**Background**

Supermarkets, stations and halls with hard floors are cleaned at night, and cleaning contractors cannot find enough staff. They need a commercial floor cleaning robot that sweeps, vacuums and dry-mops in one pass by itself, without water. We expect to sell 2,000 a year.

**Goals**

- Clean a strip at least 600 mm wide, right up to walls and shelf feet, at 0.8 m/s or more.
- Run 3 hours on a charge at standard suction, on 24 V and a mean 480 W.
- Reach 24 kPa of sealed suction, with exhaust air filtered to H13.
- Hold at least 10 L of dust, removed without raising a cloud. Coarse litter is kept apart.
- Let cleaning staff empty it, and clear or change its main brush, without tools.

**Constraints**

- Work in aisles 900 mm wide: at most 800 mm across everything, turning on the spot within a 1,300 mm circle.
- At most 1,000 mm high, so that people see over it, and at most 110 kg.
- Climb 7 degree ramps and cross 10 mm door sills while travelling between areas.
- Staff must be able to push it away, even with a flat battery. Allow 200 N at the place where they push.
- It charges at our existing docking station, whose two contacts stand 435 and 480 mm above the floor, facing the machine's back.
- Dry indoor floors with dust, grit, hair and people about. IEC 63327 applies.
- Works cost at most €6,000, with tooling spread over three years.
- We are a mid-sized machine builder with our own assembly, machining, welding and sheet-metal work. Regular suppliers cast, forge, mould, form, print and extrude metals and plastics, and deliver rubber goods, springs, electronics, harnesses and drives.

The designer's answer:

Axes: x to the machine's left, y rearward from mid-length, z up from the floor.

**1. What the night shift asks of the machine**

At 93 kg the machine weighs 912 N. A 7 degree ramp takes 912 × sin 7° = 111 N, and rolling at an assumed 2% takes 18 N more. Three hours at 480 W need 1,440 Wh. Full suction lays 24 kPa on the dust chamber's 291 mm opening: 1.6 kN. Staff push with 200 N at the handle.

**2. Reaching the wall with a narrow body**

A 600 mm roller would need up to 40 mm beyond its ends for bearings and drive. Its bristles would stop short of the wall, behind hard parts. I use a 400 mm roller and two side brushes of 266 mm diameter, at x ±227. They sweep 720 mm and reach 55 mm past the 610 mm wide front bumper on each side. Each gearmotor's 1 N m gives 7.5 N at the bristle tips.

**3. Where the axle goes**

Two driven wheels and a front castor turn on the spot. With the axle at the tail, y 250, the brush tips would sweep a 1,400 mm circle, which fails. At y 105 the farthest tip is √(227² + 376²) + 133 = 572 mm away, so the circle is 1,144 mm. The roller sits ahead of the axle and the mop behind it. Small anti-tip wheels hang 3 mm above the floor behind the drive wheels.

**4. Driving without shafts between the wheels**

Inboard gearmotors would need a separate wheel, axle, bearings and brake on each side. A hub motor brings motor, wheel and brake as one bought unit on one bracket. The ramp needs (111 + 18) × 0.07 / 2 = 4.5 N m per wheel, and each motor is rated at 6 N m, with 15 N m peak. At 137 rpm the 140 mm tyres run at 1.0 m/s. Spring brakes close when power goes.

**5. Battery low, dust high**

Lead-acid at about 35 Wh/kg would weigh 41 kg and bring the machine to 119 kg. Lithium iron phosphate, 24 V and 60 Ah, weighs 15 kg. It lies on the deck almost over the axle. The blower and then the dust bag stand above it, so staff lift the bag out at waist height under a hinged lid.

**6. A brush head that follows the floor**

- Parallel links 78 mm long keep the head level. One yoke joins both upper links, so the head cannot roll.
- The lift only pulls. Let down, the head stands on two gauge wheels that let the bristles press 2 mm into the floor, and it can ride up by itself. This needs no position sensor.
- The head weighs about 7 kg (an estimate), or 70 N against the actuator's 400 N. The mop uses the same actuator through a rope, so it floats when down.
- A 120 W motor with a 16:40 belt turns the 88 mm roller at 1,200 rpm and 0.9 N m, which is 20 N at the bristles.
- A ramp round the roller throws litter over its crest into a tray. Air leaves above the tray and carries the dust on to the bag.

**7. Holding the vacuum**

A bagless bin would raise dust when emptied, so I use a bag with a closing slide. The chamber's cover is domed and 4 mm thick to carry the 1.6 kN; its buckling has still to be worked out. The blower sits between two foam rings in a muffler with baffles, and its air leaves through an H13 cartridge.

**8. Sheet steel inside, moulded skin outside**

The frame is S235: a 6 mm deck, thick enough to tap M6, with 3 mm uprights, shelf and masts. A welded tube frame would need a jig, straightening and added brackets.

Cost decides the process. Press tools for the 35 flat and bent sheet-steel shapes, at an assumed €15,000 each, would add €88 to each of 6,000 machines. Laser and brake need none.

Covers are moulded in ABS, the lid in PC-ABS. Formed sheet would need bonded blocks for every fixing, while moulding gives bosses, ribs and slots in one shot. This asks for draft, even walls and few slides. The head housing, roller core and mop plate have constant sections with slots, screw ports or hollow chambers, so they are extruded.

The handle is 22 × 25 × 2 box tube. The push bends each leg with 200 × sin 45° × 0.377 / 2 = 27 N m at its upper screw, about 29 MPa with the rounded corners, against S235's yield of 235 MPa. Two M6 screws 50 mm apart take up to 0.6 kN each, or 30 MPa in shear.

**9. Stopping near people and stairs**

The stop button has two contacts on separate channels. A safety controller takes off the wheels' torque and opens the contactor, and the brakes close. Two front drop sensors see the floor 330 mm ahead of the castor. Stopping from 1 m/s within that distance takes 1.5 m/s², before any reaction time. On a dusty floor above stairs that is too tight, so they must look farther ahead: 1² / (2 × 1) + 1 × 0.2 = 0.7 m at an assumed 1 m/s² and 0.2 s reaction, with the braking to be tested. They must also sit lower, where the front cover leaves so flat a beam free, and reach beyond their 1,000 mm, or the start of a 7 degree ramp down would stop the machine; whether they still tell ramps from steps has to be tested. Three air-filled edges sense touch, none of them at the back. The rear drop sensors see only 240 mm behind the drive wheels, enough for 0.5 m/s by the same sum: reversing must stay slower, and an edge or scanner must guard people there. Lidar, depth cameras and ultrasonic sensors see obstacles earlier.

**10. Leads and hose**

Power board, fuses and contactor sit on the left upright, control board and wheel driver on the right. Leads pass the frame's plates through grommets. Leads to the head run free for a short span under the deck and bend there as it lifts. Those to the lid follow the hinge axis, where they only twist. The suction hose stretches as the head moves.

**Making**

- Laser-cut, bend and jig-drill the steel, then powder coat or zinc plate it.
- Mould the covers, tray, chamber and small nylon parts.
- Saw and anodise the extrusions. Turn the roller shaft and bearing housings.
- Die-cut rubber, foam and felt.
- Buy motors, actuators, battery, sensors, controllers, latches, hinges, castor and filters.

**Assembly and service**

1. Hang the mop on the deck. Build the head on the bench and hang it on its links.
2. Fit wheel brackets, hub motors and side brush drives.
3. Raise front mast, uprights and shelf. Fit electronics, muffler, blower and rear mast.
4. Fit base cover, lidar, white shell, handle, rim, dust chamber and lid.
5. Slide in the battery from behind. Fit mop actuator, gate and rear cover, then panels and doors.

For the roller, unlatch the right door, undo two thumb screws, take off the end cap and slide the roller out. The tray pulls out on the same side.

**Check against the brief**

- Cleaning width 600 mm, up to walls: met for sweeping, 720 mm; met in the pad's width for mopping, 490 + 2 × 80 = 650 mm. The hard mop plate is 490 mm wide and stays inside, so that it strikes no one's feet; alone it would stop 60 mm short of the 610 mm wide bumper's edge on each side. The pad's soft ends go 80 mm beyond the plate and 20 mm past the bumper, so the machine must pass within 20 mm of a wall to mop up to it. Whether it can, and whether the ends wipe well, slip past shelf feet and keep off the floor when raised, has to be tested.
- Speed 0.8 m/s: met, 1.0 m/s.
- 3 hours at 24 V and 480 W: missed in service. 1,440 / 480 = 3.0 h holds only for a new battery run flat, with no margin for reserve or ageing. With an assumed fifth kept for both, the battery must hold 1,440 / 0.8 = 1,800 Wh, or 75 Ah; room for it has to be found.
- 24 kPa: the blower is rated for it; leakage to be tested. H13: the cartridge is rated for it; leakage past its flange to be tested.
- Dust 10 L: not shown. The bag holds about 11 L to the brim, but only 8.3 L below its inlet; its usable volume has to be tested, and a deeper chamber and bag fitted if it falls short. Removal without a cloud: to be tested, since the slide closes the bag only once it is out. Litter kept apart: met, but the tray holds only 0.8 L below its mouth.
- Emptying and brush change without tools: met.
- Width 800 mm: met, 720 mm. Turning circle 1,300 mm: met, 1,144 mm.
- Height 1,000 mm: met, 902 mm. Mass 110 kg: met, 93 kg, or about 97 kg with the larger battery.
- Ramp 7 degrees: met for motor torque. Tyre grip, brake holding and the raised mop's clearance at the ramp's foot to be tested.
- Sill 10 mm: to be tested. The 75 mm castor wheel needs a push of 0.93 times its load to climb from rest. That load and the tyres' grip must be worked out, and a larger wheel fitted if needed.
- 200 N push: met in the handle and its screws; the uprights and their feet are to be tested.
- Moving with a flat battery: met on the level, by brake levers behind the doors. Rolling takes 18 N of the 200 N, and a lowered head and mop add at most their weight, about 90 N.
- Dock contacts at 435 and 480 mm: met in height. The strips lie some 50 mm ahead of the tail's foot; whether the contacts reach them has to be asked of the buyer.
- Grit and hair: to be tested, with thread guards on the roller and felt seals on the side brushes.
- IEC 63327: missed while the front drop sensors see only 330 mm ahead and no safety-rated sensor slows the machine near people or guards its back; the rest is to be tested.
- €6,000: not costed; parts, moulds and assembly must be priced before release. Untooled sheet parts and the shared actuator serve it.

The touch edges stand out only 20 mm, so they cannot absorb a stop from full speed; the other sensors must slow the machine first. For that, a safety-rated laser scanner must replace the lidar and act through the safety controller, at a price that counts toward the €6,000; a seat for its larger case with a clear view through the slot has to be worked out. The design still lacks this scanner, a guard at the back, the drop sensors' farther look and the larger battery, and it can't be released without them.

I accept one weak spot. Changing the battery is workshop work: rear cover, gate, mop actuator and two stops come off.

design.py (build123d, millimetres) builds the pieces and their assembly, and ends with product, the parts list, where each made piece names the folder of its shop programs. Its other words: bodies: what moves as one, the first standing still; joins: how the copies of a body hold; joints: a tree, each at 0 in the pose drawn; stops: copies that meet at the end of a range; loops: pins that close a linkage; couples: gears, screws, belts and cables; followers: pushed along until they touch; rolls: how it runs on the floor; cables: drawn only; order: each copy with the way it comes from, and how far; show: about six seconds of the product at work; along: threaded on before the wire is fixed; slings: cloth or cord fast to two bodies; yearly: how many are made in a year; spec: the ratings, loads, sizes and flows of such a product; drives: what moves each axis. Part 1 of 5:

FILE: design.py
"""Autonomous floor vacuum, 803 x 720 x 902. The nose points to -y, +x is the robot's own left."""
import math
from functools import cache

from build123d import *


SIDES = (1, -1)
CUT, KEEP = Mode.SUBTRACT, Mode.INTERSECT
X, Y, Z = Vector(1, 0, 0), Vector(0, 1, 0), Vector(0, 0, 1)
CLEAR = {3: 3.4, 4: 4.5, 5: 5.5, 6: 6.6, 8: 9}  # clearance holes, ISO 273 medium
CLINCH_HOLE = {4: 5.4, 5: 6.4}  # for self-clinching nuts, where the sheet is thinner than the screw
PILOT, PASS = 3.4, 4.8  # for 4.2 thread-forming screws
DRAFT = math.tan(math.radians(0.8))

# ---- Covers ----
WALL, SHELL_WALL, GAP = 3.5, 4.5, 1
DECK_LINE, SLOT_TOP = 188, 227  # the lidar looks out between these heights
# Rows of the hull: height, half width, reach to the front, reach to the rear, fullness in front, fullness behind.
WHITE = [(200, 256, 325, 350, 0.56, 0.65), (400, 247, 305, 326, 0.53, 0.65), (520, 238, 284, 306, 0.5, 0.65), (620, 227, 266, 288, 0.46, 0.65), (720, 213, 249, 270, 0.44, 0.67), (850, 193, 228, 245, 0.44, 0.68)]
DARK = [(30, 275, 362, 367, 0.73, 0.73), (190, 271, 351, 351, 0.73, 0.73), (380, 260, 328, 328, 0.72, 0.71), (500, 249, 313, 313, 0.7, 0.68), (630, 235, 297, 297, 0.68, 0.65)]
SKIRT = [(30, 282, 382, 382, 0.84, 0.84), (146, 276, 375, 375, 0.84, 0.84), (260, 270, 368, 368, 0.84, 0.84)]
ARCH = [(-194, 150), (-187, 227), (-177, 300), (-160, 380), (-138, 421), (-100, 461), (-50, 490), (0, 511), (100, 546), (200, 578), (300, 602), (400, 620)]
RIM_LINE = [(-300, 636), (-258, 657), (-200, 684), (-100, 725), (0, 758), (100, 787), (200, 811), (300, 828)]
BAND_RISE, BAND_BLEND, BAND_FOOT, BAND_TAIL = 9, 40, 18, 46  # the raised band along the arch
BEVEL_DEPTH, BEVEL_WIDTH = 11, 27  # the dark covers dip under the band
SKIRT_TOP, SKIRT_FRONT, SKIRT_CORNER = 146, 222, 42
FRONT_PANEL = [(-143, 212), (143, 212), (86, 638, 22), (-86, 638, 22)]
SIDE_SEAM = [(181, 620), (231, DECK_LINE)]
SIDE_CORNER = 42
DOOR_SEAM = [(169, DECK_LINE), (160, 124), (151, 30)]
DOOR_FRONT, DOOR_SILL = -189, [(-172, 61), (0, 49), (175, 45)]
DOOR_TOE = [(DOOR_FRONT, 65), (-213, 65, 7), (-213, 49, 7), (-181, 49, 5)]  # it tucks under the base cover
REAR_TOP = 600
REAR_SILL = [(100, 47), (228, 47, 60), (322, 70, 60), (420, 70)]
CORNER_BLANK, SEAM = (188, 232, 122, 7), (1, 0.8)  # in each corner of the skirt: from x, to x, top, corner; the seam's width and depth
LATCH_Z, LATCH_X, LATCH_Y, LATCH_POCKET = 124, 250, 146, (139, 90, 42)  # the pocket's middle, length, height
SONAR, SONAR_D, SONAR_LONG = [(-134, 264), (-107, 264)], 21, 33
BASE_REAR, BASE_SHOULDER = -190.5, 168
BASE_FOOT = [(0, -373), (63, -368), (112, -353), (148, -336), (177, -326), (201, -329), (227, -333), (257, -324), (279, -300), (285, -269), (279, -243), (267, -223), (261, -206), (259, -189), (261, -165)]
BASE_WALL = [(0, -360), (63, -355), (111, -340), (147, -325), (174, -320), (200, -326), (226, -331), (256, -322), (277, -299), (283, -269), (277, -244), (265, -224), (259, -207), (257, -189), (259, -165)]
BASE_TOP = [(0, -338), (58, -333), (105, -317), (143, -301), (175, -296), (204, -304), (226, -310), (245, -304), (258, -290), (262, -270), (259, -251), (252, -232), (249, -211), (251, -189), (255, -165)]
BASE_SILL = [(55, 42, 110), (160, 67, 110), (320, 67)]
BASE_SCREWS = [(s * 128, -278) for s in SIDES]
LIDAR_Y, POSTS = -270, [(s * 157, -213) for s in SIDES]
AIR_TAPS = {"door": (-150, 67.4), "base": (-269, 75)}  # for the bumpers' air tubes
BUMPER_OUT, BUMPER_HIGH, BUMPER_BORE = 20, 14, 5
RIM_HIGH, WELL_FLOOR = 9, 652
WELL = [(WELL_FLOOR, 187, 242, 207), (840, 196, 250, 241)]
LID_Z, LID_SLOPE, LID_WALL = 811, 9.3, 3
LID = Plane((0, 0, LID_Z), x_dir=X, z_dir=Z.rotate(Axis.X, LID_SLOPE))
LID_ROWS = [(-120, 181, 240, 217), (-13, 173, 214, 214), (0, 157, 198, 199)]
LID_HEM = [(-300, -121), (300, -29)]
SCREEN, SCREEN_Y, SCREEN_SINK, STOP_Y = (229, 161), -9, 6, 137
FINGER_Y, NOTCH_HALF, NOTCH_BACK = -145, 72, -186
LID_PLATE_Z, LID_BOSSES = -26, [(s * x, y) for s in SIDES for x, y in ((112, -122), (141, 0), (112, 125))]
HANDLE_R, HANDLE_SECTION, HANDLE_LEAN, HANDLE_LEG = 187, (22, 25), 45, 262
HANDLE_WALL, HANDLE_HOLES = 2, (22, 72)
LUG, LUG_ANGLE, HANDLE_VENTS = (30, 11, 8), 5, (96, 105)  # the lugs carry the optional scent kit; angles round the hoop
HANDLE = Plane((0, 253, 756), x_dir=X, z_dir=Z.rotate(Axis.X, HANDLE_LEAN))  # the hoop's centre; its y runs up the legs
ROOT_AT, ROOT_SIZE, ROOT_THICK = (174, 682), (136, 60), 4.2
STRIP_Z, STRIP, STRIP_R, STRIP_STUD, NUT_SEAT = (480, 435), (147, 25, 2), 560, 45, 7
STUD_TIP = math.sqrt(STRIP_R**2 - STRIP_STUD**2) - STRIP_R - 20  # of an M5 x 20 stud on the curved strip
REAR_CAMERA_Z, REAR_SCREW, REAR_SEAT, DOCK_EYE_Z, SCAN_Z = 565, (90, 586), 286, 360, 322
GRILLE, GRILLE_PITCH, GRILLE_SLOT = (193, 432), 6, 2.8
PORTS = {"Service flap": (142, 553, 42, 44, 10), "Data flap": (-96, 543, 36, 16, 5)}  # x, z, width, height, corner
FLAP_Z, FLAP_BAY, FLAP_BACK = 226, (56, 116), 326
CAMERA_AT, CAMERA_TILT = (-257, 617), 39
HOUSING_Y, HOUSING_TOP, HOUSING_EYE_Z = (-226, -192), 714, 688

# ---- Frame and mechanism ----
DECK_Z, DECK_T, FRAME_T, THIN_T = 182, 6, 3, 2
DECK_UNDER = DECK_Z - DECK_T
UPRIGHT_X, UPRIGHT_Y, UPRIGHT_LIP = 175, (-130, 100), 232
FRAME_TOP = WELL_FLOOR - 3
FRONT_MAST_Y, REAR_MAST_Y, MAST_HALF, SHELF_Z = -190, 248, 108, 365
FINS = [(UPRIGHT_Y[0] + FRAME_T, 1, 478, 215), (UPRIGHT_Y[1] - FRAME_T, -1, 564, 217)]  # flange's y, the fin's side of it, stud height, stud x
FIN_T, STUD_SHOULDER = 2.4, (5, 2.5)
SIDE_STUDS = [(-104, 340), (74, 250), (74, 480)]
DOOR_STUDS, DECK_SIDE = [(-140, 148), (50, 148), (53, 78)], 248
DECK_LEGS, DOOR_RIB_Z = [(-192, -168, 68), (36, 70, 62)], 78  # from y, to y, down to z: they back the door behind its safety edge
DOOR_SWITCH, DOOR_SWITCH_X, SWITCH_EARS = (-10, 105), 260, 38
DOOR_CONTACT, CONTACT_EARS = (-10, 150), 40
FRONT_STUDS = [(s * x, y, z) for s in SIDES for x, y, z in ((80, -288, 252), (82, -250, 512))]  # the sockets' faces
STUD_GAP = 3  # between a socket's plate and the cover's boss
REAR_FEET, DECK_TAIL = [(s * 80, 150) for s in SIDES], 328
RIM_BOLTS = [(s * 156, y) for s in SIDES for y in (-108, 90)]
TUB_Y, TUB_R, TUB_Z, TUB_WALL, TUB_RIB = -10, (146, 150), (492, 734), 4.5, 24
HINGE_X = 56
STAND_SCREWS, MAST_TAB_BOLTS = [(x, 592) for x in (-52, -20, 20, 52)], [(s * 45, 194) for s in SIDES]
STAND_HALF, STAND_SLOT = 64, (166, 177)
EYE_SCREWS = [(s * 35, -172) for s in SIDES]
LID_LEADS, EYE_LEAD = (121, 159), (0, -178)
UPSTAND, DRAIN = 12, (-125, -140)  # what is spilt into the well stays out of its openings, and runs off through a hose
HOUSING_BOSSES = [(s * 54, 684) for s in SIDES]


# ---- Modelling aids ----
def spot(axis, at, p):
    """A point from its place along an axis and its two other coordinates, in the order x, y, z."""
    return Vector(*{"x": (at, p[0], p[1]), "y": (p[0], at, p[1]), "z": (p[0], p[1], at)}[axis])


def outline(axis, at, corners):
    """A closed wire square to an axis. A corner's third number is its radius."""
    points, stops = [spot(axis, at, c) for c in corners], []
    for k, (p, c) in enumerate(zip(points, corners)):
        if len(c) < 3 or not c[2]:
            stops.append((p, None, p))
            continue
        back, on = (points[k - 1] - p).normalized(), (points[(k + 1) % len(points)] - p).normalized()
        half = math.acos(back.dot(on)) / 2
        stops.append((p + back * (c[2] / math.tan(half)), p + (back + on).normalized() * (c[2] / math.sin(half) - c[2]), p + on * (c[2] / math.tan(half))))
    edges = []
    for (a, mid, b), following in zip(stops, stops[1:] + stops[:1]):
        if mid is not None:
            edges.append(Edge.make_three_point_arc(a, mid, b))
        if (following[0] - b).length > 1e-6:
            edges.append(Edge.make_line(b, following[0]))
    return Wire(edges)


def prism(axis, a, b, corners):
    return Solid.extrude(Face(outline(axis, a, corners)), spot(axis, b - a, (0, 0)))


def taper(axis, *stations):
    """A ruled body through (place, corners) stations."""
    return Solid.make_loft([outline(axis, at, corners) for at, corners in stations], ruled=True)


def blended(axis, *stations):
    """The same with splined corners, for bays and plinths on a sculpted cover."""
    splined = lambda e: e if e.geom_type == GeomType.LINE else Edge.make_spline([e @ (k / 4) for k in range(5)], [e % 0, e % 1])
    return Solid.make_loft([Wire(list(map(splined, outline(axis, at, corners).edges()))) for at, corners in stations], ruled=True)


def rect(u0, u1, v0, v1, r=0):
    return [(u0, v0, r), (u1, v0, r), (u1, v1, r), (u0, v1, r)]


def about(u, v, wide, high, r=0):
    return rect(u - wide / 2, u + wide / 2, v - high / 2, v + high / 2, r)


def both(half):
    """A symmetric outline from its half on the plus side."""
    return half + [(-c[0], *c[1:]) for c in half[::-1]]


def rod(axis, a, b, p, d, d_end=None):
    plane = Plane(spot(axis, a, p), z_dir=spot(axis, b - a, (0, 0)))
    return Solid.make_cylinder(d / 2, abs(b - a), plane) if d_end is None else Solid.make_cone(d / 2, d_end / 2, abs(b - a), plane)


def pad(axis, a, b, corners, mode=Mode.ADD):
    """Feature: an outline extruded along an axis from a to b."""
    extrude(Face(outline(axis, a, corners)), amount=abs(b - a), dir=spot(axis, b - a, (0, 0)).normalized(), mode=mode)


def holes(axis, a, b, d, spots):
    """Feature: a pattern of holes along an axis from a to b."""
    add([rod(axis, a, b, p, d) for p in spots], mode=CUT)


def turn(profile, mode=Mode.ADD):
    """Feature: an (r, z) profile revolved about z."""
    revolve(Face(outline("y", 0, profile)), Axis.Z, mode=mode)


def bend(axis, a, b, corner, legs, t):
    """Feature: a square bend of inside radius t along an axis. corner is its outer corner, legs the ways that the plates leave it; they start 2 t from it."""
    (u, v), (su, sv) = corner, legs
    at = lambda r, angle: spot(axis, a, (u + su * (2 * t - r * math.cos(angle)), v + sv * (2 * t - r * math.sin(angle))))
    outer, inner = ([at(r, k * math.pi / 4) for k in range(3)] for r in (2 * t, t))
    section = Wire([Edge.make_three_point_arc(*outer), Edge.make_line(outer[2], inner[2]), Edge.make_three_point_arc(*inner[::-1]), Edge.make_line(inner[0], outer[0])])
    extrude(Face(section), amount=abs(b - a), dir=spot(axis, b - a, (0, 0)).normalized())


def boss(axis, root, tip, p, d=8.4, pilot=PILOT, floor=1.2):
    """A drafted screw boss from inside a wall to its tip, cored down to the wall."""
    long, way = abs(tip - root), math.copysign(1, tip - root)
    return rod(axis, root, tip, p, d + 2 * DRAFT * long, d) - rod(axis, root + way * floor, tip + way, p, pilot - 1.45 * DRAFT * long, pilot)


def row(rows, z):
    """The row at height z, on a smooth curve through the given ones."""
    k = min(max(sum(r[0] <= z for r in rows) - 1, 0), len(rows) - 2)
    a, b, before, after = rows[k], rows[k + 1], rows[max(k - 1, 0)], rows[min(k + 2, len(rows) - 1)]
    h = b[0] - a[0]
    t = (z - a[0]) / h
    slopes = [((b[i] - before[i]) / (b[0] - before[0]), (after[i] - a[i]) / (after[0] - a[0])) for i in range(1, len(a))]
    return [(1 + 2 * t) * (1 - t) ** 2 * u + t * (1 - t) ** 2 * h * p + t * t * (3 - 2 * t) * v + t * t * (t - 1) * h * q for u, v, (p, q) in zip(a[1:], b[1:], slopes)]


def oval(angle, half, front, rear, full_front=0.43, full_rear=0.7):
    """A point of the hull's plan, by its angle from the nose round the left side."""
    s, c = math.sin(math.radians(angle)), -math.cos(math.radians(angle))
    r = math.sqrt(2 / (1 + math.sqrt(1 - 4 * (full_rear if c > 0 else full_front) * (s * c) ** 2)))
    return half * r * s, (rear if c > 0 else front) * r * c


def steps(a, b, count):
    return [a + (b - a) * k / count for k in range(count + 1)]


def curve(points):
    return Edge.make_spline([Vector(p) for p in points], parameters=list(range(len(points))))


def ring(points):
    """A smooth closed section from its left half, nose to tail."""
    ends = [X * (Vector(points[1]) - Vector(points[0])).length, X * -(Vector(points[-1]) - Vector(points[-2])).length]
    return Wire([Edge.make_spline([Vector(s * p[0], p[1], p[2]) for p in points], [e * s for e in ends], parameters=list(range(len(points))), scale=False) for s in SIDES])


def oval_body(stations):
    return Solid.make_loft([ring([(*oval(a, *sizes), z) for a in steps(0, 180, 18)]) for z, *sizes in stations], ruled=True)


def ease(t):
    t = min(max(t, 0), 1)
    return t * t * (3 - 2 * t)


def ramp(d, soft):
    """max(d, 0) with its kink rounded."""
    return 0 if d < -soft else d if d > soft else (d + soft) ** 2 / (4 * soft)


@cache
def arch_points(inset=0):
    line = Edge.make_spline([Vector(*p) for p in ARCH])
    return [((line @ t).X + inset * (line % t).Y, (line @ t).Y - inset * (line % t).X) for t in steps(0, 1, 60)]


def over_arch(y, z):
    """How far a point lies outside the arch, seen from the side."""
    line = arch_points()
    k = min(range(len(line) - 1), key=lambda i: (line[i][0] + line[i + 1][0] - 2 * y) ** 2 + (line[i][1] + line[i + 1][1] - 2 * z) ** 2)
    (a, b), (c, d) = line[k], line[k + 1]
    return ((c - a) * (z - b) - (d - b) * (y - a)) / math.hypot(c - a, d - b)


def swollen(rows, angle, z, swell):
    sizes = row(rows, z)
    (x, y), (x0, y0), (x1, y1) = (oval(angle + d, *sizes) for d in (0, -0.5, 0.5))
    out = swell(y, z) / math.hypot(x1 - x0, y1 - y0)
    return x + (y1 - y0) * out, y - (x1 - x0) * out


def plain_white(angle, z):
    return oval(angle, *row(WHITE, z))


def white(angle, z):
    """The white hull, with its raised band."""
    width = BAND_FOOT + (BAND_TAIL - BAND_FOOT) * ease((z - SLOT_TOP) / 330)
    return swollen(WHITE, angle, z, lambda y, z: BAND_RISE * (1 - ease((over_arch(y, z) - width + 4) / BAND_BLEND)))


def dark(angle, z):
    """The dark hull, with the bevel under the arch and the skirt round the tail."""
    bevel = lambda y, z: -BEVEL_DEPTH / BEVEL_WIDTH * min(ramp(over_arch(y, z) + BEVEL_WIDTH, 4), 2 * BEVEL_WIDTH) * ease((z - 212) / 28) * ease((282 - y) / 34)
    x, y = swollen(DARK, angle, z, bevel)
    if z > SKIRT_TOP + 60 or y < 150:
        return x, y
    ahead, above = SKIRT_FRONT + 0.1 * (z - 47) + SKIRT_CORNER - y, z - SKIRT_TOP + SKIRT_CORNER
    away = math.hypot(max(ahead, 0), max(above, 0)) - SKIRT_CORNER
    reach = 32 + 24 * ease(above / SKIRT_CORNER) * ease(1 - ahead / (2 * SKIRT_CORNER))
    share, (sx, sy) = max(1 - ramp(away, 6) / reach, 0) ** 2, oval(angle, *row(SKIRT, z))
    return x + (sx - x) * share, y + (sy - y) * share


def inside(hull, angle, z, depth):
    """The point at that height which lies depth under a hull."""
    x, y = hull(angle, z)
    if not depth:
        return x, y, z
    (x0, y0), (x1, y1), (xa, ya), (xb, yb) = hull(angle - 0.6, z), hull(angle + 0.6, z), hull(angle, z - 3), hull(angle, z + 3)
    run = math.hypot(x1 - x0, y1 - y0)
    nx, ny = (y1 - y0) / run, (x0 - x1) / run
    depth *= math.hypot(1, ((xb - xa) * nx + (yb - ya) * ny) / 6)
    return x - nx * depth, y - ny * depth, z


def find(hull, z, depth=0, y=None, x=None, rear=True):
    """The point of a hull at height z and a given y (on the left side) or x (at the tail or the nose)."""
    lo, hi = (0, 180) if x is None else (90, 180) if rear else (0, 90)
    for _ in range(24):
        p = inside(hull, (lo + hi) / 2, z, depth)
        short = p[1] < y if x is None else (p[0] > abs(x)) == rear
        lo, hi = ((lo + hi) / 2, hi) if short else (lo, (lo + hi) / 2)
    return Vector(*p)


def patch(hull, angles, heights, depth, back):
    """A solid behind a part of a hull; back gives the point to which each end of a section runs in."""
    sections = []
    for z in heights:
        points = [inside(hull, a, z, depth) for a in angles]
        corners = [points[-1], (*back(points[-1]), z), (*back(points[0]), z), points[0]]
        sections.append(Wire([curve(points), *(Edge.make_line(p, q) for p, q in zip(corners, corners[1:]))]))
    return Solid.make_loft(sections)


def below(line, floor=-50, reach=450):
    """All that lies under a smooth (y, z) line, from side to side."""
    points = [Vector(-reach, *p) for p in line]
    corners = [points[-1], Vector(-reach, line[-1][0], floor), Vector(-reach, line[0][0], floor), points[0]]
    return Solid.extrude(Face(Wire([Edge.make_spline(points), *(Edge.make_line(p, q) for p, q in zip(corners, corners[1:]))])), X * 2 * reach)


def under_arch(inset):
    return below(arch_points(inset)[::3])


def under_rim(rise):
    return below([(y, z + rise) for y, z in [(-420, 575), *RIM_LINE, (420, 843)]])


def grown(corners, d):
    """An outline moved outward by d; it runs counter-clockwise."""
    out = []
    for a, p, b in zip(corners[-1:] + corners[:-1], corners, corners[1:] + corners[:1]):
        u, v = Vector(p[0] - a[0], p[1] - a[1]).normalized(), Vector(b[0] - p[0], b[1] - p[1]).normalized()
        shift = Vector(u.Y + v.Y, -u.X - v.X) * (d / (1 + u.dot(v)))
        out.append((p[0] + shift.X, p[1] + shift.Y, max(p[2] + math.copysign(1, u.cross(v).Z) * d, 0.5) if len(p) > 2 and p[2] else 0))
    return out


def other_side(part):
    with BuildPart() as mirrored:
        add(part.mirror(Plane.YZ))
    return mirrored.part


# ---- Covers. Each *_form(depth) is the body that lies depth under the cover's face. ----
@cache
def shell_form(depth):
    angles = steps(0, 180, 40)
    return Solid.make_loft([ring([inside(white, a, z, depth) for a in angles]) for z in steps(215, 835, 36)])


def front_opening(gap):
    return prism("y", -450, -200, grown(FRONT_PANEL, gap))


def handle_hole(side, more=0):
    """Where a leg of the handle passes through the shell."""
    slot = lambda d: about(0, 0, 104 + d, 27 + d, 7 + d / 2)
    body = taper("x", (140, slot(more)), (330, slot(more + 6)))
    return Pos(0, 190, 693) * Rot(HANDLE_LEAN, 0, 0) * (body if side > 0 else body.mirror(Plane.YZ))


@cache
def make_white_shell():
    with BuildPart() as shell:
        add(shell_form(0))
        add(under_rim(0), mode=KEEP)
        add(under_arch(0), mode=CUT)
        pad("z", 150, SLOT_TOP, about(0, 0, 900, 900), CUT)
        add(front_opening(0.6), mode=CUT)
        add(shell_form(SHELL_WALL), mode=CUT)
        add([handle_hole(s) for s in SIDES], mode=CUT)
        fins = []
        for y, way, z, x in FINS:  # slotted fins drop over shoulder studs in the uprights, and the rim keeps them down
            edge = x - 10
            top = next(h for h in range(z, 800, 5) if find(white, h, 2, y=y + way * 1.5).X < edge - 3)
            wall = [(find(white, h, 2, y=y + way * 1.5).X, h) for h in steps(z - 9, top, 8)]
            fin = prism("y", y - 5, y + 5, [(edge, z - 9), (x - 2.9, z - 9), (x - 2.7, z + STUD_SHOULDER[0] / 2, 2.4), (x + 2.7, z + STUD_SHOULDER[0] / 2, 2.4), (x + 2.9, z - 9), *wall[:-1], (wall[-1][0], top)])
            lean = lambda h: 0.7 * DRAFT * way * (h - z)
            fin &= prism("x", 150, 300, [(y - lean(h - 10), h) for h in (top + 5, z - 12)] + [(y + way * (FIN_T - 0.03) + lean(h), h) for h in (z - 12, top + 5)])
            fins += [fin, fin.mirror(Plane.YZ)]
        add(fins)
    return shell.part


def camera_bay(depth):
    """The tapered recess under the front camera."""
    floor = Plane((0, -249, 607), x_dir=X, z_dir=-Y.rotate(Axis.X, -20))
    section = lambda up, more, top: floor * outline("z", up, [(-76 - more, -135), (76 + more, -135), (46 + more, top, 9 + more / 2), (-46 - more, top, 9 + more / 2)])
    return Solid.make_loft([section(-depth, depth * 0.7, depth * 0.55), section(44, 26 + depth * 1.3, 27 + depth * 1.2)], ruled=True)


@cache
def front_form(depth):
    return patch(plain_white, steps(-38, 38, 12), steps(205 - depth, 665 + depth, 10), depth, lambda p: (p[0] * (1 + depth / 100), -150 + depth)) - camera_bay(depth)


def front_window(more=0):
    return taper("y", (-300, about(0, CAMERA_AT[1], 59 + more, 10 + more, 4.9 + more / 2)), (-235, about(0, CAMERA_AT[1], 57 + more, 8 + more, 3.9 + more / 2)))


@cache
def make_front_panel():
    with BuildPart() as panel:
        add(front_form(0))
        add(front_form(WALL), mode=CUT)
        add(front_opening(0), mode=KEEP)
        pad("z", 150, SLOT_TOP, about(0, 0, 900, 900), CUT)
        add(front_window(), mode=CUT)
        add([boss("y", find(plain_white, z, WALL - 1, x=x, rear=False).Y, y - STUD_GAP, (x, z), floor=3) for x, y, z in FRONT_STUDS])
    return panel.part


@cache
def side_form(depth):
    return patch(dark, steps(52, 132, 42), steps(175 - depth, 605 + depth, 42), depth, lambda p: (120 - depth, p[1]))


def side_outline(gap):
    (top_y, top_z), (low_y, low_z) = SIDE_SEAM
    return prism("x", -450, 450, grown([(-260, low_z + GAP / 2), (low_y, low_z + GAP / 2, SIDE_CORNER), (top_y, top_z), (-260, top_z)], gap))


@cache
def make_left_panel():
    with BuildPart() as panel:
        add(side_form(0))
        add(side_form(WALL), mode=CUT)
        add(under_arch(GAP), mode=KEEP)
        add(side_outline(0), mode=KEEP)
        holes("x", 230, 290, SONAR_D + GAP, SONAR)
        add([boss("x", find(dark, z, WALL - 1, y=y).X, UPRIGHT_LIP + STUD_GAP, (y, z)) for y, z in SIDE_STUDS])
    return panel.part


def make_right_panel():
    return other_side(make_left_panel())


def latch_bay(depth, side=1):
    y, long, high = LATCH_POCKET
    wall = 0.7 * depth
    squared = lambda box: [(*c[:2], c[2] * (k != 2 or depth < WALL)) for k, c in enumerate(box)]  # inside, the upper rear corner is square for the mould's lifter
    bay = blended("x", (LATCH_X - depth, squared(about(y, LATCH_Z, long - 8 + 2 * wall, high - 4 + 2 * wall, 8 + wall))), (LATCH_X + 30, squared(about(y - 3, LATCH_Z, long + 4 + 2 * wall, high + 2 + 2 * wall, 11 + wall))))
    return bay if side > 0 else bay.mirror(Plane.YZ)


@cache
def door_form(depth):
    return patch(lambda a, z: oval(a, *row(DARK, z)), steps(52, 126, 14), steps(30 - depth, 200 + depth, 4), depth, lambda p: (150 - depth, p[1])) - latch_bay(depth)


def door_outline():
    return prism("x", 100, 450, [*DOOR_TOE, (*DOOR_SILL[0], 5), (*DOOR_SILL[1], 1500), (152, 45), DOOR_SEAM[1], (DOOR_SEAM[0][0], DECK_LINE - GAP / 2), (DOOR_FRONT, DECK_LINE - GAP / 2)])


LATCH_SCREWS = [(LATCH_Y - 22, LATCH_Z + s * 10) for s in SIDES]
DOOR_SWITCH_SCREWS, CONTACT_SCREWS = ([(y + s * ears / 2, z) for s in SIDES] for (y, z), ears in ((DOOR_SWITCH, SWITCH_EARS), (DOOR_CONTACT, CONTACT_EARS)))


def door_rib():
    """It runs along the safety edge, and its front end stands on the deck's leg."""
    front, rear = DOOR_FRONT + 3, DOOR_STUDS[2][0] - 12
    blade = taper("x", (DECK_SIDE, rect(front, rear, DOOR_RIB_Z - 0.8, DOOR_RIB_Z + 0.8)), (280, rect(front - 0.5, rear + 0.5, DOOR_RIB_Z - 1.3, DOOR_RIB_Z + 1.3)))
    plan = prism("z", 60, 90, [(DECK_SIDE, -200), (290, -200), (290, 60), (DECK_SIDE + 8, 60), (DECK_SIDE + 8, -120), (DECK_SIDE, DECK_LEGS[0][1])])
    return blade & plan & door_form(WALL - 1)


@cache
def make_left_door():
    with BuildPart() as door:
        add(door_form(0))
        add(door_form(WALL), mode=CUT)
        add(door_outline(), mode=KEEP)
        add([boss("x", find(dark, z, WALL - 1, y=y).X, DECK_SIDE + STUD_GAP, (y, z)) for y, z in DOOR_STUDS])
        add([boss("x", find(dark, z, WALL - 1, y=y).X, DOOR_SWITCH_X, (y, z), 6.4, 2.3) for y, z in DOOR_SWITCH_SCREWS + CONTACT_SCREWS])
        add(door_rib())
        holes("x", 250, 290, 4.4, [AIR_TAPS["door"]])
        add([rod("x", LATCH_X - 1, LATCH_X - 8, p, 6.4, 6) for p in LATCH_SCREWS])
        holes("x", LATCH_X - 9, LATCH_X + 1, 2.3, LATCH_SCREWS)
    return door.part


def make_right_door():
    return other_side(make_left_door())


def tail_y(z, x=0, depth=0):
    return find(dark, z, depth, x=x).Y


def strip_y(z):
    return tail_y(z) + 4.5


def strip_seat(z, proud):
    """The upright cylinder on which a charging strip lies."""
    return rod("z", z - 30, z + 30, (0, strip_y(z) - STRIP_R), 2 * (STRIP_R + proud))


def scan_slot(depth):
    """The flared slot of the rear line sensor."""
    mouth = [(-150 - 2 * depth, 294 - depth, 2 + depth), (150 + 2 * depth, 294 - depth, 2 + depth), (136 + 2 * depth, 348 + depth, 2 + depth), (-136 - 2 * depth, 348 + depth, 2 + depth)]
    return taper("y", (300 - depth, about(0, SCAN_Z, 70 + 0.6 * depth, 22 + 1.4 * depth, 2 + depth)), (334 - depth * 0.6, mouth), (352, grown(mouth, 1)))


def nose(depth):
    """The bulge round the docking camera."""
    face = [(-41 + depth, 337.5 + depth, 1), (41 - depth, 337.5 + depth, 1), (19 - depth * 0.6, 391 - depth * 0.6, 6), (-19 + depth * 0.6, 391 - depth * 0.6, 6)]
    foot = [(-56 + depth * 0.8, 336.5 + depth, 1), (56 - depth * 0.8, 336.5 + depth, 1), (36 - depth / 2, 412 - depth * 0.4, 14), (-36 + depth / 2, 412 - depth * 0.4, 14)]
    top = Plane((0, 342 - depth, 364), x_dir=X, z_dir=-Y.rotate(Axis.X, -9)) * outline("z", 0, [(x, z - 364, r) for x, z, r in face])
    return Solid.make_loft([outline("y", 316 - depth, foot), top], ruled=True)


def flap_bay(depth):
    wide, high = FLAP_BAY
    shape = both([(wide / 2, FLAP_Z - high / 2, 2), (wide / 2, FLAP_Z + high / 2, 12)])
    return blended("y", (FLAP_BACK - depth, grown(shape, depth)), (380, grown(shape, depth + 1.5)))


@cache
def rear_hull(depth):
    half = [100 - depth, 104, 107.5] + steps(110, 138, 16) + steps(138, 180, 9)[1:]
    sections = []
    for z in steps(28 - depth, 630 + depth, 60):
        points = [Vector(*inside(dark, a, z, depth)) for a in half + [360 - a for a in half[-2::-1]]]
        corners = [points[-1], Vector(-150, 20 - 6 * depth, z), Vector(150, 20 - 6 * depth, z), points[0]]
        sections.append(Wire([Edge.make_spline(points, parameters=half + [360 - a for a in half[-2::-1]]), *(Edge.make_line(p, q) for p, q in zip(corners, corners[1:]))]))
    return Solid.make_loft(sections)


@cache
def rear_form(depth):
    frame = lambda z, d: about(0, z, STRIP[0] + 6 + d - 2 * depth, STRIP[1] + 5 + d - 2 * depth, 6 + (d - depth) / 2)
    plinths = [blended("y", (290, frame(z, 3)), (335, frame(z, 0))) & strip_seat(z, -depth) for z in STRIP_Z]
    eye = lambda d: about(0, REAR_CAMERA_Z, 90 + d - 2 * depth, 30 + d - 2 * depth, 14.5 + d / 2 - depth)
    body = rear_hull(depth).fuse(nose(depth), *plinths, blended("y", (290, eye(4)), (308 - depth, eye(0))))
    return body.cut(scan_slot(depth), flap_bay(depth), *(latch_bay(depth, s) for s in SIDES))


def before_rear_cover(gap):
    """What lies ahead of the rear cover's two seams."""
    (top_y, top_z), (low_y, low_z) = SIDE_SEAM
    return prism("x", -450, 450, grown([(-200, -40), (146, -40), DOOR_SEAM[1], (DOOR_SEAM[0][0], low_z + GAP / 2), (low_y, low_z + GAP / 2, SIDE_CORNER), (top_y - 9, top_z + 80), (-200, top_z + 80)], gap))


def under_rear_cover(rise):
    return prism("x", -450, 450, [(420, -40), *((p[0], p[1] + rise + (p[0] > 400) * 1.5, *p[2:]) for p in REAR_SILL[::-1]), (100, -40)])


CATCH_SCREWS = [(LATCH_Y + 27.5, LATCH_Z + s * 5.5) for s in SIDES]
CAMERA_EARS = [(s * 54, REAR_CAMERA_Z) for s in SIDES]
DOCK_EARS = [(s * 17, DOCK_EYE_Z + 2) for s in SIDES]
FLAP_HINGE_SCREWS = [(s * 9, 178) for s in SIDES]
SWITCH_Z, BUFFER_Z = 250, 226


def corner_seam(side):
    """The outline of the blank in a corner of the skirt."""
    (a, b, top, r), (wide, deep) = CORNER_BLANK, SEAM
    blank = lambda d: prism("y", 295, 380, [(side * (a - d), 40), (side * (b + d), 40), (side * (b + d), top + d, r + d), (side * (a - d), top + d, r + d)])
    return blank(wide) - blank(0) - Pos(0, -deep) * rear_hull(0)


@cache
def make_rear_cover():
    with BuildPart() as cover:
        add(rear_form(0))
        add(rear_form(WALL), mode=CUT)
        add(under_arch(GAP), mode=KEEP)
        add([before_rear_cover(GAP), under_rear_cover(0), prism("z", REAR_TOP, 700, rect(-200, 200, 250, 350))], mode=CUT)
        x, z = REAR_SCREW
        seats = [rod("y", tail_y(z, x, 1.2), REAR_SEAT, (s * x, z), 14.4, 14) for s in SIDES]
        seats += [rod("y", strip_y(h) - 3, strip_y(h) - NUT_SEAT, (s * STRIP_STUD, h), 12.2, 12) for s in SIDES for h in STRIP_Z]
        add(seats + [boss("y", tail_y(z, x, WALL - 1), DECK_TAIL + STUD_GAP, (x, z), floor=2) for x, z in REAR_FEET])
        add([boss("y", tail_y(z, x, WALL - 1), 288, (x, z), 6.4, 2.3) for x, z in CAMERA_EARS] + [boss("y", 339.5, 326, p, 6, 2.3) for p in DOCK_EARS])
        add([rod("y", REAR_SEAT + WALL, 310, (s * x, z), 9.4, 10) for s in SIDES], mode=CUT)
        cuts = [rod("y", 270, 320, (s * x, z), CLEAR[4]) for s in SIDES]
        cuts += [prism("y", 280, 320, about(0, REAR_CAMERA_Z, 78, 20, 9.9)), rod("y", 322, 360, (0, DOCK_EYE_Z), 20, 20.4), prism("y", 285, 305, about(0, SCAN_Z, 44, 18, 1))]
        cuts += [rod("y", 290, 340, (s * STRIP_STUD, h), CLEAR[5]) for s in SIDES for h in STRIP_Z]
        cuts += [rod("y", 315, 330, p, CLEAR[3]) for p in FLAP_HINGE_SCREWS] + [rod("y", 315, 330, (0, SWITCH_Z), 22.3)]
        cuts += [taper("y", (250, about(u, v, w - 1, h - 1, r - 0.5)), (320, about(u, v, w + 1, h + 1, r + 0.5))) for u, v, w, h, r in PORTS.values()]
        cuts += [prism("y", 340, 400, [(s * 88 - 13, 60), (s * 88 + 13, 60), (s * 88 + 7, 97, 3), (s * 88 - 7, 97, 3)]) for s in SIDES]
        for k in range(8):  # two round grilles
            up = (k - 3.5) * GRILLE_PITCH
            half = 0.78 * math.sqrt(26**2 - up**2)
            cuts += [prism("y", 235, 320, about(s * (GRILLE[0] + w * (half + 1.2) / 2), GRILLE[1] + up, half - 1.2, GRILLE_SLOT)) for s in SIDES for w in SIDES]
        cuts += [rod("x", s * (LATCH_X - 6), s * (LATCH_X + 1), p, CLEAR[3]) for s in SIDES for p in CATCH_SCREWS]
        add(cuts + [corner_seam(s) for s in SIDES], mode=CUT)
    return cover.part


def base_section(half, z, depth):
    points = [Vector(-x, y, z) for x, y in half[:0:-1]] + [Vector(x, y, z) for x, y in half]
    along = [(points[min(k + 1, len(points) - 1)] - points[max(k - 1, 0)]).normalized() for k in range(len(points))]
    points = [p + Z.cross(t) * depth for p, t in zip(points, along)]
    corners = [points[-1], Vector(points[-1].X, -120 + depth, z), Vector(points[0].X, -120 + depth, z), points[0]]
    return Wire([Edge.make_spline(points, parameters=BASE_STATIONS), *(Edge.make_line(p, q) for p, q in zip(corners, corners[1:]))])


BASE_RUN = [sum(math.dist(a, b) for a, b in zip(BASE_WALL[:k], BASE_WALL[1:])) for k in range(len(BASE_WALL))]
BASE_STATIONS = [-s for s in BASE_RUN[:0:-1]] + BASE_RUN


@cache
def base_form(depth):
    return Solid.make_loft([base_section(BASE_FOOT, 36 - depth, depth), base_section(BASE_WALL, BASE_SHOULDER - 0.4 * depth, depth), base_section(BASE_TOP, DECK_LINE - depth, 0.42 * depth)], ruled=True)


def under_base(rise):
    return prism("y", -450, 100, both([(450, -40), *((x + (x > 300) * 130, z + rise, *r) for x, z, *r in BASE_SILL[::-1])]))


def behind_base(gap):
    return prism("x", -450, 450, [(BASE_REAR + 1.5 - gap, -40), (100, -40), (100, 300), (BASE_REAR - 2.5 - gap, 300)])


@cache
def base_blank():
    with BuildPart() as cover:
        add(base_form(0))
        add(base_form(3), mode=CUT)
        add([under_base(0), behind_base(0)], mode=CUT)
        add([rod("z", DECK_LINE - 1, DECK_Z, p, 13, 12.6) for p in BASE_SCREWS])
        add([rod("z", DECK_LINE - 3, DECK_LINE + 1, p, 8.6, 8.8) for p in BASE_SCREWS], mode=CUT)
        holes("z", 175, 195, CLEAR[4], BASE_SCREWS)
        holes("z", 175, 195, 58, [(0, LIDAR_Y)])
        holes("z", 175, 195, 8, POSTS)
    return cover.part


def make_base_cover():
    with BuildPart() as cover:
        add(base_blank())
        holes("x", 270, 290, 4.4, [AIR_TAPS["base"]])
    return cover.part


def bumper(path):
    """A hollow D section along (point, outward) stations; its flat back is pressed 0.3 onto the cover."""
    half, air = BUMPER_HIGH / 2, BUMPER_BORE / 2
    crown = Edge.make_bezier((-0.3, -half), (BUMPER_OUT * 1.337, -half * 1.5), (BUMPER_OUT * 1.337, half * 1.5), (-0.3, half))
    planes = [Plane(p, x_dir=out, z_dir=out.cross(Z)) for p, out in path]
    skin = [plane * Wire([crown, Edge.make_line(crown @ 1, crown @ 0)]) for plane in planes]
    bore = [plane * outline("z", 0, rect(BUMPER_OUT - 10, BUMPER_OUT - 4, -air, air)) for plane in planes]
    walls = [f for wires in (skin, bore) for f in Solid.make_loft(wires).faces() if f.area > 400]
    with BuildPart() as strip:
        add(Solid(Shell([*walls, *(Face(skin[k], [bore[k]]) for k in (0, -1))])).fix())
    return strip.part


@cache
def make_front_bumper():
    edge = lambda half: max(base_section(half, 0, 0).edges(), key=lambda e: e.length)
    foot, wall, path = edge(BASE_FOOT), edge(BASE_WALL), []
    for t in steps(0.112, 0.888, 36):
        a, b = foot @ t, wall @ t
        z = 50 + 25 * ease((abs(a.X) - 38) / 140)
        out = (foot % t).cross(Z).normalized()
        path.append((a + (b - a) * ((z - 36) / (BASE_SHOULDER - 36)) + Z * z, out if out.dot(a - Vector(0, -200)) > 0 else -out))
    return bumper(path)


@cache
def make_left_bumper():
    path = []
    for y in steps(DOOR_FRONT + 2, 144, 5):
        z = 54 + 16 * ((144 - y) / 331) ** 1.5
        path.append((find(dark, z, y=y), (find(dark, z, y=y + 1) - find(dark, z, y=y - 1)).cross(Z).normalized()))
    return bumper(path)


def make_right_bumper():
    return other_side(make_left_bumper())


@cache
def rim_form(depth):
    return Solid.make_loft([ring([inside(plain_white, a, z, depth) for a in steps(0, 180, 24)]) for z in steps(630 - depth, 850 + depth, 5)])


@cache
def well_form(depth):
    (z0, *low), (z1, *high) = WELL
    return oval_body([(z0 - depth, *(v + depth for v in low)), (z1 + 10 - depth, *(v + depth for v in high))])


LID_RESTS = [(s * 100, -190) for s in SIDES]


@cache
def make_top_rim():
    with BuildPart() as rim:
        add(rim_form(0))
        add(under_rim(RIM_HIGH), mode=KEEP)
        add(rim_form(2.5) & under_rim(RIM_HIGH - 3), mode=CUT)
        add(under_rim(0.05), mode=CUT)
        add(well_form(3) & under_rim(RIM_HIGH - 1.5))
        add(well_form(0), mode=CUT)
        hem = lambda y: LID.from_local_coords((0, y, LID_HEM[0][1] + (LID_HEM[1][1] - LID_HEM[0][1]) * (y + 300) / 600))
        for x, y in LID_RESTS:  # the shut lid stands on two ribs
            add(taper("x", (x - 1.3, rect(-210, -170, WELL_FLOOR - 1, 700)), (x + 1.3, rect(-210, -170, WELL_FLOOR - 1, 700))) & taper("z", (WELL_FLOOR - 1, about(x, y, 2.6, 36)), (700, about(x, y, 1.4, 30))) & prism("x", -200, 200, [(hem(-260).Y, 600), (hem(-150).Y, 600), (hem(-150).Y, hem(-150).Z), (hem(-260).Y, hem(-260).Z)]))
        low, top = FRAME_TOP - 1, WELL_FLOOR + UPSTAND
        ways = [((0, TUB_Y), 2 * TUB_R[1] + 2)] + [(p, 16) for p in (EYE_LEAD, *mirrored([LID_LEADS]))]  # for the chamber, and the camera's, the screen's and the stop button's leads
        slot = lambda d: rect(-STAND_HALF - 3 - d, STAND_HALF + 3 + d, STAND_SLOT[0] - d, STAND_SLOT[1] + d, 1.5 + d)
        add([rod("z", WELL_FLOOR - 1, top, p, d + 5, d + 4.5) for p, d in ways] + [taper("z", (WELL_FLOOR - 1, slot(2.5)), (top, slot(2.25)))])
        add([rod("z", low, top + 1, p, d, d + 0.5) for p, d in ways] + [taper("z", (low, slot(0)), (top + 1, slot(0.25)))], mode=CUT)
        holes("z", 640, 670, CLEAR[5], RIM_BOLTS + MAST_TAB_BOLTS)
        holes("z", 640, 670, CLEAR[4], EYE_SCREWS)
        holes("z", 640, 670, 12, [DRAIN])
    return rim.part


@cache
def lid_form(depth):
    rows = [(z - depth * f, *(v - depth * g for v in sizes)) for (z, *sizes), f, g in zip(LID_ROWS, (1, 0.36, 1), (1, 1, 0.4))]
    slot = lambda wide, high: about(0, FINGER_Y, wide + 2 * depth, high + 2 * depth, high / 2 + depth - 0.5)
    return oval_body(rows) - taper("z", (-16 - depth, slot(66, 24)), (-7 - depth * 0.4, slot(70, 29)), (2 - depth * 0.4, slot(92, 53)))


def screen_window(more=0, rise=0):
    frame = lambda d: about(0, SCREEN_Y, SCREEN[0] + 2 * (d + more), SCREEN[1] + 2 * (d + more), 1 + d / 2 + more)
    return taper("z", (-SCREEN_SINK - 1 + rise, frame(-0.05)), (-SCREEN_SINK + 1, frame(0)), (2, frame(8)))


def lid_notch(more=0):
    return prism("y", -300, NOTCH_BACK - 4, [(-NOTCH_HALF - 1.5 - more, -140), (NOTCH_HALF + 1.5 + more, -140), (NOTCH_HALF - 1 + more, -22 + more, 20), (1 - NOTCH_HALF - more, -22 + more, 20)])


def under_lid(rise):
    return prism("x", -300, 300, [(-300, -200), (300, -200), *((y, z + rise) for y, z in LID_HEM[::-1])])


@cache
def make_lid():
    """Built square to its top face, which is z = 0."""
    with BuildPart() as lid:
        add(lid_form(0))
        add(lid_form(LID_WALL), mode=CUT)
        add(lid_notch(), mode=CUT)
        bay = lambda d: rect(-NOTCH_HALF - d, NOTCH_HALF + d, -300, NOTCH_BACK + d, 6 + d)
        rib = taper("z", (-125, bay(3.7)), (0, bay(4.9))) - taper("z", (-126, bay(2.4)), (1, bay(1.2))) - prism("x", -60, 60, rect(-200, -150, -130, -76))
        add(rib & lid_form(LID_WALL / 2))
        add(under_lid(0), mode=CUT)
        add(taper("z", (-SCREEN_SINK, about(0, SCREEN_Y, SCREEN[0] + 9, SCREEN[1] + 9, 5)), (-1, about(0, SCREEN_Y, SCREEN[0] + 15, SCREEN[1] + 15, 8))))
        add(screen_window(), mode=CUT)
        holes("z", -10, 1, 43, [(0, STOP_Y)])
        add([boss("z", -1.5, LID_PLATE_Z, p) for p in LID_BOSSES])
    return lid.part


def housing_form(depth):
    front, back = HOUSING_Y
    shape = lambda d: [(-70 + d, WELL_FLOOR + 1 + d, 4 - min(d, 3)), (70 - d, WELL_FLOOR + 1 + d, 4 - min(d, 3)), (67 - d, HOUSING_TOP - d, 20 - d), (-67 + d, HOUSING_TOP - d, 20 - d)]
    return taper("y", (front + depth, shape(3 + depth * 0.4)), (front + 2.4 + depth * 0.4 + depth * 0.25, shape(0.7 + depth * 0.9)), (back + depth, shape(depth * 0.9)))


@cache
def make_camera_housing():
    with BuildPart() as housing:
        add(housing_form(0))
        add(housing_form(2.5), mode=CUT)
        pad("y", HOUSING_Y[0] - 1, HOUSING_Y[0] + 4, about(0, HOUSING_EYE_Z, 62, 22, 10.9), CUT)
        add([boss("y", HOUSING_Y[0] + 1, HOUSING_Y[1], p) for p in HOUSING_BOSSES])
    return housing.part


HOOP_INSIDE = HANDLE_R - HANDLE_SECTION[0] / 2
LUGS = [Rot(0, 0, a) * Pos(HOOP_INSIDE, 0) * Rot(0, -90, 0) for a in (LUG_ANGLE, 180 - LUG_ANGLE)]
HANDLE_SCREWS = [(HANDLE.origin + HANDLE.y_dir * (d - HANDLE_LEG)) for d in HANDLE_HOLES]


@cache
def make_handle():
    """Built flat, round the hoop's centre."""
    with BuildPart() as handle:
        with BuildLine() as path:
            Line((HANDLE_R, -HANDLE_LEG), (HANDLE_R, 0))
            ThreePointArc((HANDLE_R, 0), (0, HANDLE_R), (-HANDLE_R, 0))
            Line((-HANDLE_R, 0), (-HANDLE_R, -HANDLE_LEG))
        with BuildSketch(Plane((HANDLE_R, -HANDLE_LEG, 0), x_dir=X, z_dir=Y)):
            RectangleRounded(*HANDLE_SECTION, 7)
            RectangleRounded(*(v - 2 * HANDLE_WALL for v in HANDLE_SECTION), 7 - HANDLE_WALL, mode=CUT)
        sweep(path=path.line)
        for s in SIDES:  # for rivet nuts
            holes("x", s * (HANDLE_R - 13), s * HANDLE_R, 9, [(d - HANDLE_LEG, 0) for d in HANDLE_HOLES])
        add([place * rod("z", -4, 1, (0, 0), 2.4) for place in LUGS] + [Rot(0, 0, a) * rod("z", 0, 15, (HANDLE_R, 0), 5) for a in HANDLE_VENTS], mode=CUT)
    return handle.part

def make_kit_lug():
    """Its back lies on the inside of the hoop."""
    long, wide, high = LUG
    with BuildPart() as lug:
        pad("z", 0, 2, about(0, 0, wide, long, 3))
        add(taper("z", (2, about(0, 0, wide, long, 3)), (high, about(0, 0, wide - 0.3, long - 0.3, 2.85))))
        add(rod("x", -20, 20, (0, HOOP_INSIDE), 2 * HOOP_INSIDE), mode=KEEP)
        add([rod("z", -1, 4, (0, 0), 3.2), rod("z", 3, 9, (0, 0), 6.2, 6.4)] + [taper("z", (2.5, about(0, s * 9, 5.8, 6.6, 1)), (9, about(0, s * 9, 6.1, 6.9, 1.1))) for s in SIDES], mode=CUT)
    return lug.part


@cache
def root_form(depth):
    """The handle's root cover, depth under its face: a pad on the shell and a hood over the leg."""
    slab = shell_form(depth - ROOT_THICK - 0.1) & prism("z", 590 - depth, 770 + depth, rect(60 - depth, 300, 80 - depth, 300))
    wall = 0.3 + 3.2 * (1 - depth / ROOT_THICK)
    x, z = HANDLE_R + HANDLE_SECTION[0] / 2 + wall, HANDLE_SECTION[1] / 2 + wall
    return slab + HANDLE * prism("y", -175, -62, [(100, -z - 1.3), (x, -z, 6.5 + wall), (x, z, 6.5 + wall), (100, z + 1.3)])


def root_outline():
    shape = lambda x, d: Wire([Edge.make_ellipse(ROOT_SIZE[0] / 2 + d, ROOT_SIZE[1] / 2 + d, Plane((x, *ROOT_AT), x_dir=Y.rotate(Axis.X, HANDLE_LEAN + 2), z_dir=X))])
    return Solid.make_loft([shape(120, 1.2), shape(260, -1.2)], ruled=True)


def root_slot(more=0):
    slot = lambda d: rect(-62 - d, 40, -HANDLE_SECTION[1] / 2 - d, HANDLE_SECTION[1] / 2 + d)
    return HANDLE * taper("x", (140, slot(more + 0.05)), (220, slot(more + 0.95)))


@cache
def make_left_root_cover():
    with BuildPart() as cover:
        add(root_form(0))
        add(root_form(ROOT_THICK), mode=CUT)
        add(root_outline(), mode=KEEP)
        add(root_slot(), mode=CUT)
    return cover.part


def make_right_root_cover():
    return other_side(make_left_root_cover())


WHEEL_X, WHEEL_Y, WHEEL_R, WHEEL_WIDE, AXLE_D, AXLE_FLATS = 195, 105, 70, 66, 16, 13
WHEEL_PLATE, TIP_WHEEL, TIP_PIVOT, TIP_STOP, TIP_SWING = 148, (184, 23), (141, 49), (146, 88), 14
WHEEL_BOLTS = [(172, WHEEL_Y + d) for d in (-38, 0, 38)]
CASTOR_Y, CASTOR_Z = -275, 100
CASTOR_BOLTS = [(s * 25.75, CASTOR_Y + t * 30.75) for s in SIDES for t in SIDES]
HAT_BOLTS = [(s * 75, CASTOR_Y + t * 24) for s in SIDES for t in SIDES]
BRUSH_X, BRUSH_Y, BRUSH_R, BRUSH_PLATE, TUFTS = 227, -271, 133, 69, 12
BRUSH_BOLTS = [(-54, s * 12) for s in SIDES]  # from the brush's axis
BRUSH_MOTOR_BOLTS = [(s * 12.4, t * 12.4) for s in SIDES for t in SIDES]
WING_XS, WING_Y = (-8, 14), 37  # the bumper plate's screws, from the brush's axis
BUMPER_BOLTS = [(s * (BRUSH_X + x), BRUSH_Y - WING_Y) for s in SIDES for x in WING_XS]
BUMPER_PLATE = [(67, -364.5, 240), (174, -316, 52), (248.5, -337, 52), (274, -298, 2), (160, -298, 20), (95, -328, 60)]
LINK_X, LINK_FRONT, LINK_REAR, LINK_PITCH, LINK_T = 118, (-245, 116), (-168, 104), 30, 4
HANGER_BOLTS = [(23, s * 11) for s in SIDES]
MOP_PIVOT, MOP_X, MOP_Y, MOP_SIZE, MOP_TOP = (120, 116), 108, 263, (490, 118), 24
HANGERS = [Pos(s * LINK_X, LINK_FRONT[0]) * Rot(0, 0, 90 - 90 * s) for s in SIDES] + [Pos(s * MOP_X, MOP_PIVOT[0]) * Rot(0, 0, 90 + 90 * s) for s in SIDES]
BRUSHES = [Pos(s * BRUSH_X, BRUSH_Y) * Rot(0, 0, 90 - 90 * s) for s in SIDES]
LIFTS, LIFT_PIN_Z = [(0, -110), (0, 280)], 138  # head, mop
LIFT_UP, LIFT_DOWN = 22, 8  # from where new bristles touch; 2 lower the head stands on its gauge wheels, and the rest is for wear and hollows
LIFT_BOLTS = [(x + s * 21, y + t * 21) for x, y in LIFTS for s in SIDES for t in SIDES]
HOSE_AT, HOSE_BORE, SUCTION_D = (-100, -30), 38, 33
BATTERY, BATTERY_Y, RAIL, RAIL_X = (270, 190, 170), 95, (25, 180, 1), 115  # two slide strips keep it off the screws' tips
BATTERY_Z, BATTERY_PLUG = DECK_Z + RAIL[2], (112, 120)
# With the rear cover, the gate, the mop's actuator and two stops off, the battery is unplugged and slides out rearward from under its strap.
STRAP_WIDE, STRAP_FOOT, STRAP_HALF, STRAP_TOP, STRAP_Y = 70, 20, BATTERY[0] / 2 + 3, BATTERY_Z + BATTERY[2] + 2, 125
BATTERY_STOPS = [(s * 45, BATTERY_Y + t * (BATTERY[1] / 2 + 10.3)) for s in SIDES for t in SIDES]
STRAP_BOLTS = [(s * (STRAP_HALF + 11), STRAP_Y + t * 24) for s in SIDES for t in SIDES]
FOOT_BOLTS = [(194, y) for y in (-104, -8, 76)]
FRONT_MAST_BOLTS, GATE_FEET, GATE_BOLT = [(x, -169) for x in (-130, -50, 50, 130)], [(s * 79, 271) for s in SIDES], (18, 383)
SHELF_BOLT_Z, SHELF_SIDE_BOLTS, SHELF_FRONT_BOLT, SHELF_REAR_BOLT = 344, (-80, -10, 60), 45, (62, 383)
LIDAR_SHELF_BOLT, PANEL_BRIDGE_BOLT, CAMERA_BOLT = (46, 249), (30, 462), (14, 560)
DROP_EYE, DROP_DIP, DROP_TOE = (122, -240, 22), 35, 20  # over the lidar shelf; through the slot, each sees the floor 330 ahead of the castor and outside the tyres' track
DROP_SIZE, DROP_HOLES = (20, 31, 11), [(-6, s * 12.7) for s in SIDES]  # it looks along its x
DROP_BRACKETS = [Pos(s * DROP_EYE[0], DROP_EYE[1], SLOT_TOP + FRAME_T) * Rot(0, 0, s * DROP_TOE) for s in SIDES]
DROP_BEAM, DROP_FEET = -Y.rotate(Axis.X, DROP_DIP), [(-21, 3), (-21, 23)]
DROP_SEAT = Plane(Vector(-DROP_SIZE[2] / 2, 0, DROP_EYE[2]) - DROP_BEAM * DROP_SIZE[0] / 2, x_dir=DROP_BEAM, z_dir=X).location
TAIL_DROPS, TAIL_DROP_OFF = [(s * 121, 146) for s in SIDES], 12  # they look straight down behind the mop, 240 behind the drive wheels
TAIL_DROP_BOLTS = [(x + v, z - u) for x, z in TAIL_DROPS for u, v in DROP_HOLES]
FRONT_SWITCH, DRAIN_HOLE = (205, -200), (-218, -166)
SONAR_Y, SONAR_PLATE, SONAR_FOOT = sum(y for y, z in SONAR) / 2, 240, (222, 20.5)
SONAR_BOLTS = [(s * SONAR_FOOT[0], SONAR_Y + t * SONAR_FOOT[1]) for s in SIDES for t in SIDES]
CLIPS, CLIP_DROP, CLIP_FOOT = [(30, 174), (-60, 174), (-140, 174), (-140, 186)], 16, 11  # the hub motors' leads run through them under the deck
CLIP_PLACES = [Pos(x, y, DECK_UNDER) * Rot(0, 0, 180 * (y > 180)) for x, y in CLIPS]
SOCKET_D, GROMMET_D = 12, 24
CABLE_WAYS = {"Deck": [(168, -146), (-168, -146), (-36, -56), (-196, 180)], "Left upright": [(-102, 296), (-102, 246), (70, 296), (70, 527)], "Right upright": [(-102, 296), (-100, 386), (-100, 440), (62, 440)], "Shelf": [(-135, -150)]}
POWER_BOARD, POWER_AT, CONTROL_BOARD, CONTROL_AT = (140, 100), (-20, 268), (120, 90), (-25, 430)
POWER_PLUGS = {"supply": (60, 20), "switch": (60, -12), "control": (-12, 42), "brakes": (-36, 42), "computer": (-60, 16), "fan": (-60, -12)}
CONTROL_PLUGS = {"supply": (53, -22), "logic": (53, -2), "roller": (53, 17), "left brush": (32, -38), "right brush": (12, -38), "head lift": (-8, -38), "mop lift": (-28, -38), "wheels": (-53, -20), "battery": (-53, -4),
                 "safety": (-53, 17), "computer": (39, 38), **{f"sonar {k + 1}": (24 - 11 * k, 38) for k in range(4)}, "dock": (-20, 38), "blower": (-36, 38)}
DRIVER_AT, CONTACTOR_AT, FUSE_AT, FUSE_BLOCK_AT, LIVE_FUSES_AT = (-8, 276), (-55, 405), (10, 420), (52, 440), (-48, 484)
SAFETY_AT, DIODE_AT, CHARGE_SOCKET_AT, THERMOSTAT_AT = (-120, 100), (0, 424), (264, PORTS["Service flap"][1]), (-55, 180)
COMPUTER_Y, FAN_Z, SPEAKER_AT, ANTENNA_AT = -136, 400, (52, 520), (-52, 520)
MUFFLER, MUFFLER_TOP, PLATE_Z, BLOWER_AT, HEPA_AT = (-68, 128, -88, 236), 483, 485, (30, -10), (30, 186)
PILLARS = [(-52, -72), (-52, 220), (112, -72), (112, 137)]
TUB_BOLTS = [(BLOWER_AT[0] + 58 * u, BLOWER_AT[1] + 58 * v) for u, v in ((1, 0), (0, 1), (-1, 0), (0, -1))]  # close round the gasket


def mirrored(spots):
    return [(s * u, v) for s in SIDES for u, v in spots]


def pair(at, du=0, dv=0):
    return [(at[0] + s * du, at[1] + s * dv) for s in SIDES]


def corners(at, size, inset=0):
    return [(at[0] + s * (size[0] / 2 - inset), at[1] + t * (size[1] / 2 - inset)) for s in SIDES for t in SIDES]


def carried(places, spots):
    return [tuple((place * Pos(*p)).position)[:2] for place in places for p in spots]


SWITCHGEAR_BOLTS = pair(CONTACTOR_AT, 29) + pair(FUSE_AT, dv=38) + pair(FUSE_BLOCK_AT, dv=31) + pair(LIVE_FUSES_AT, 26)
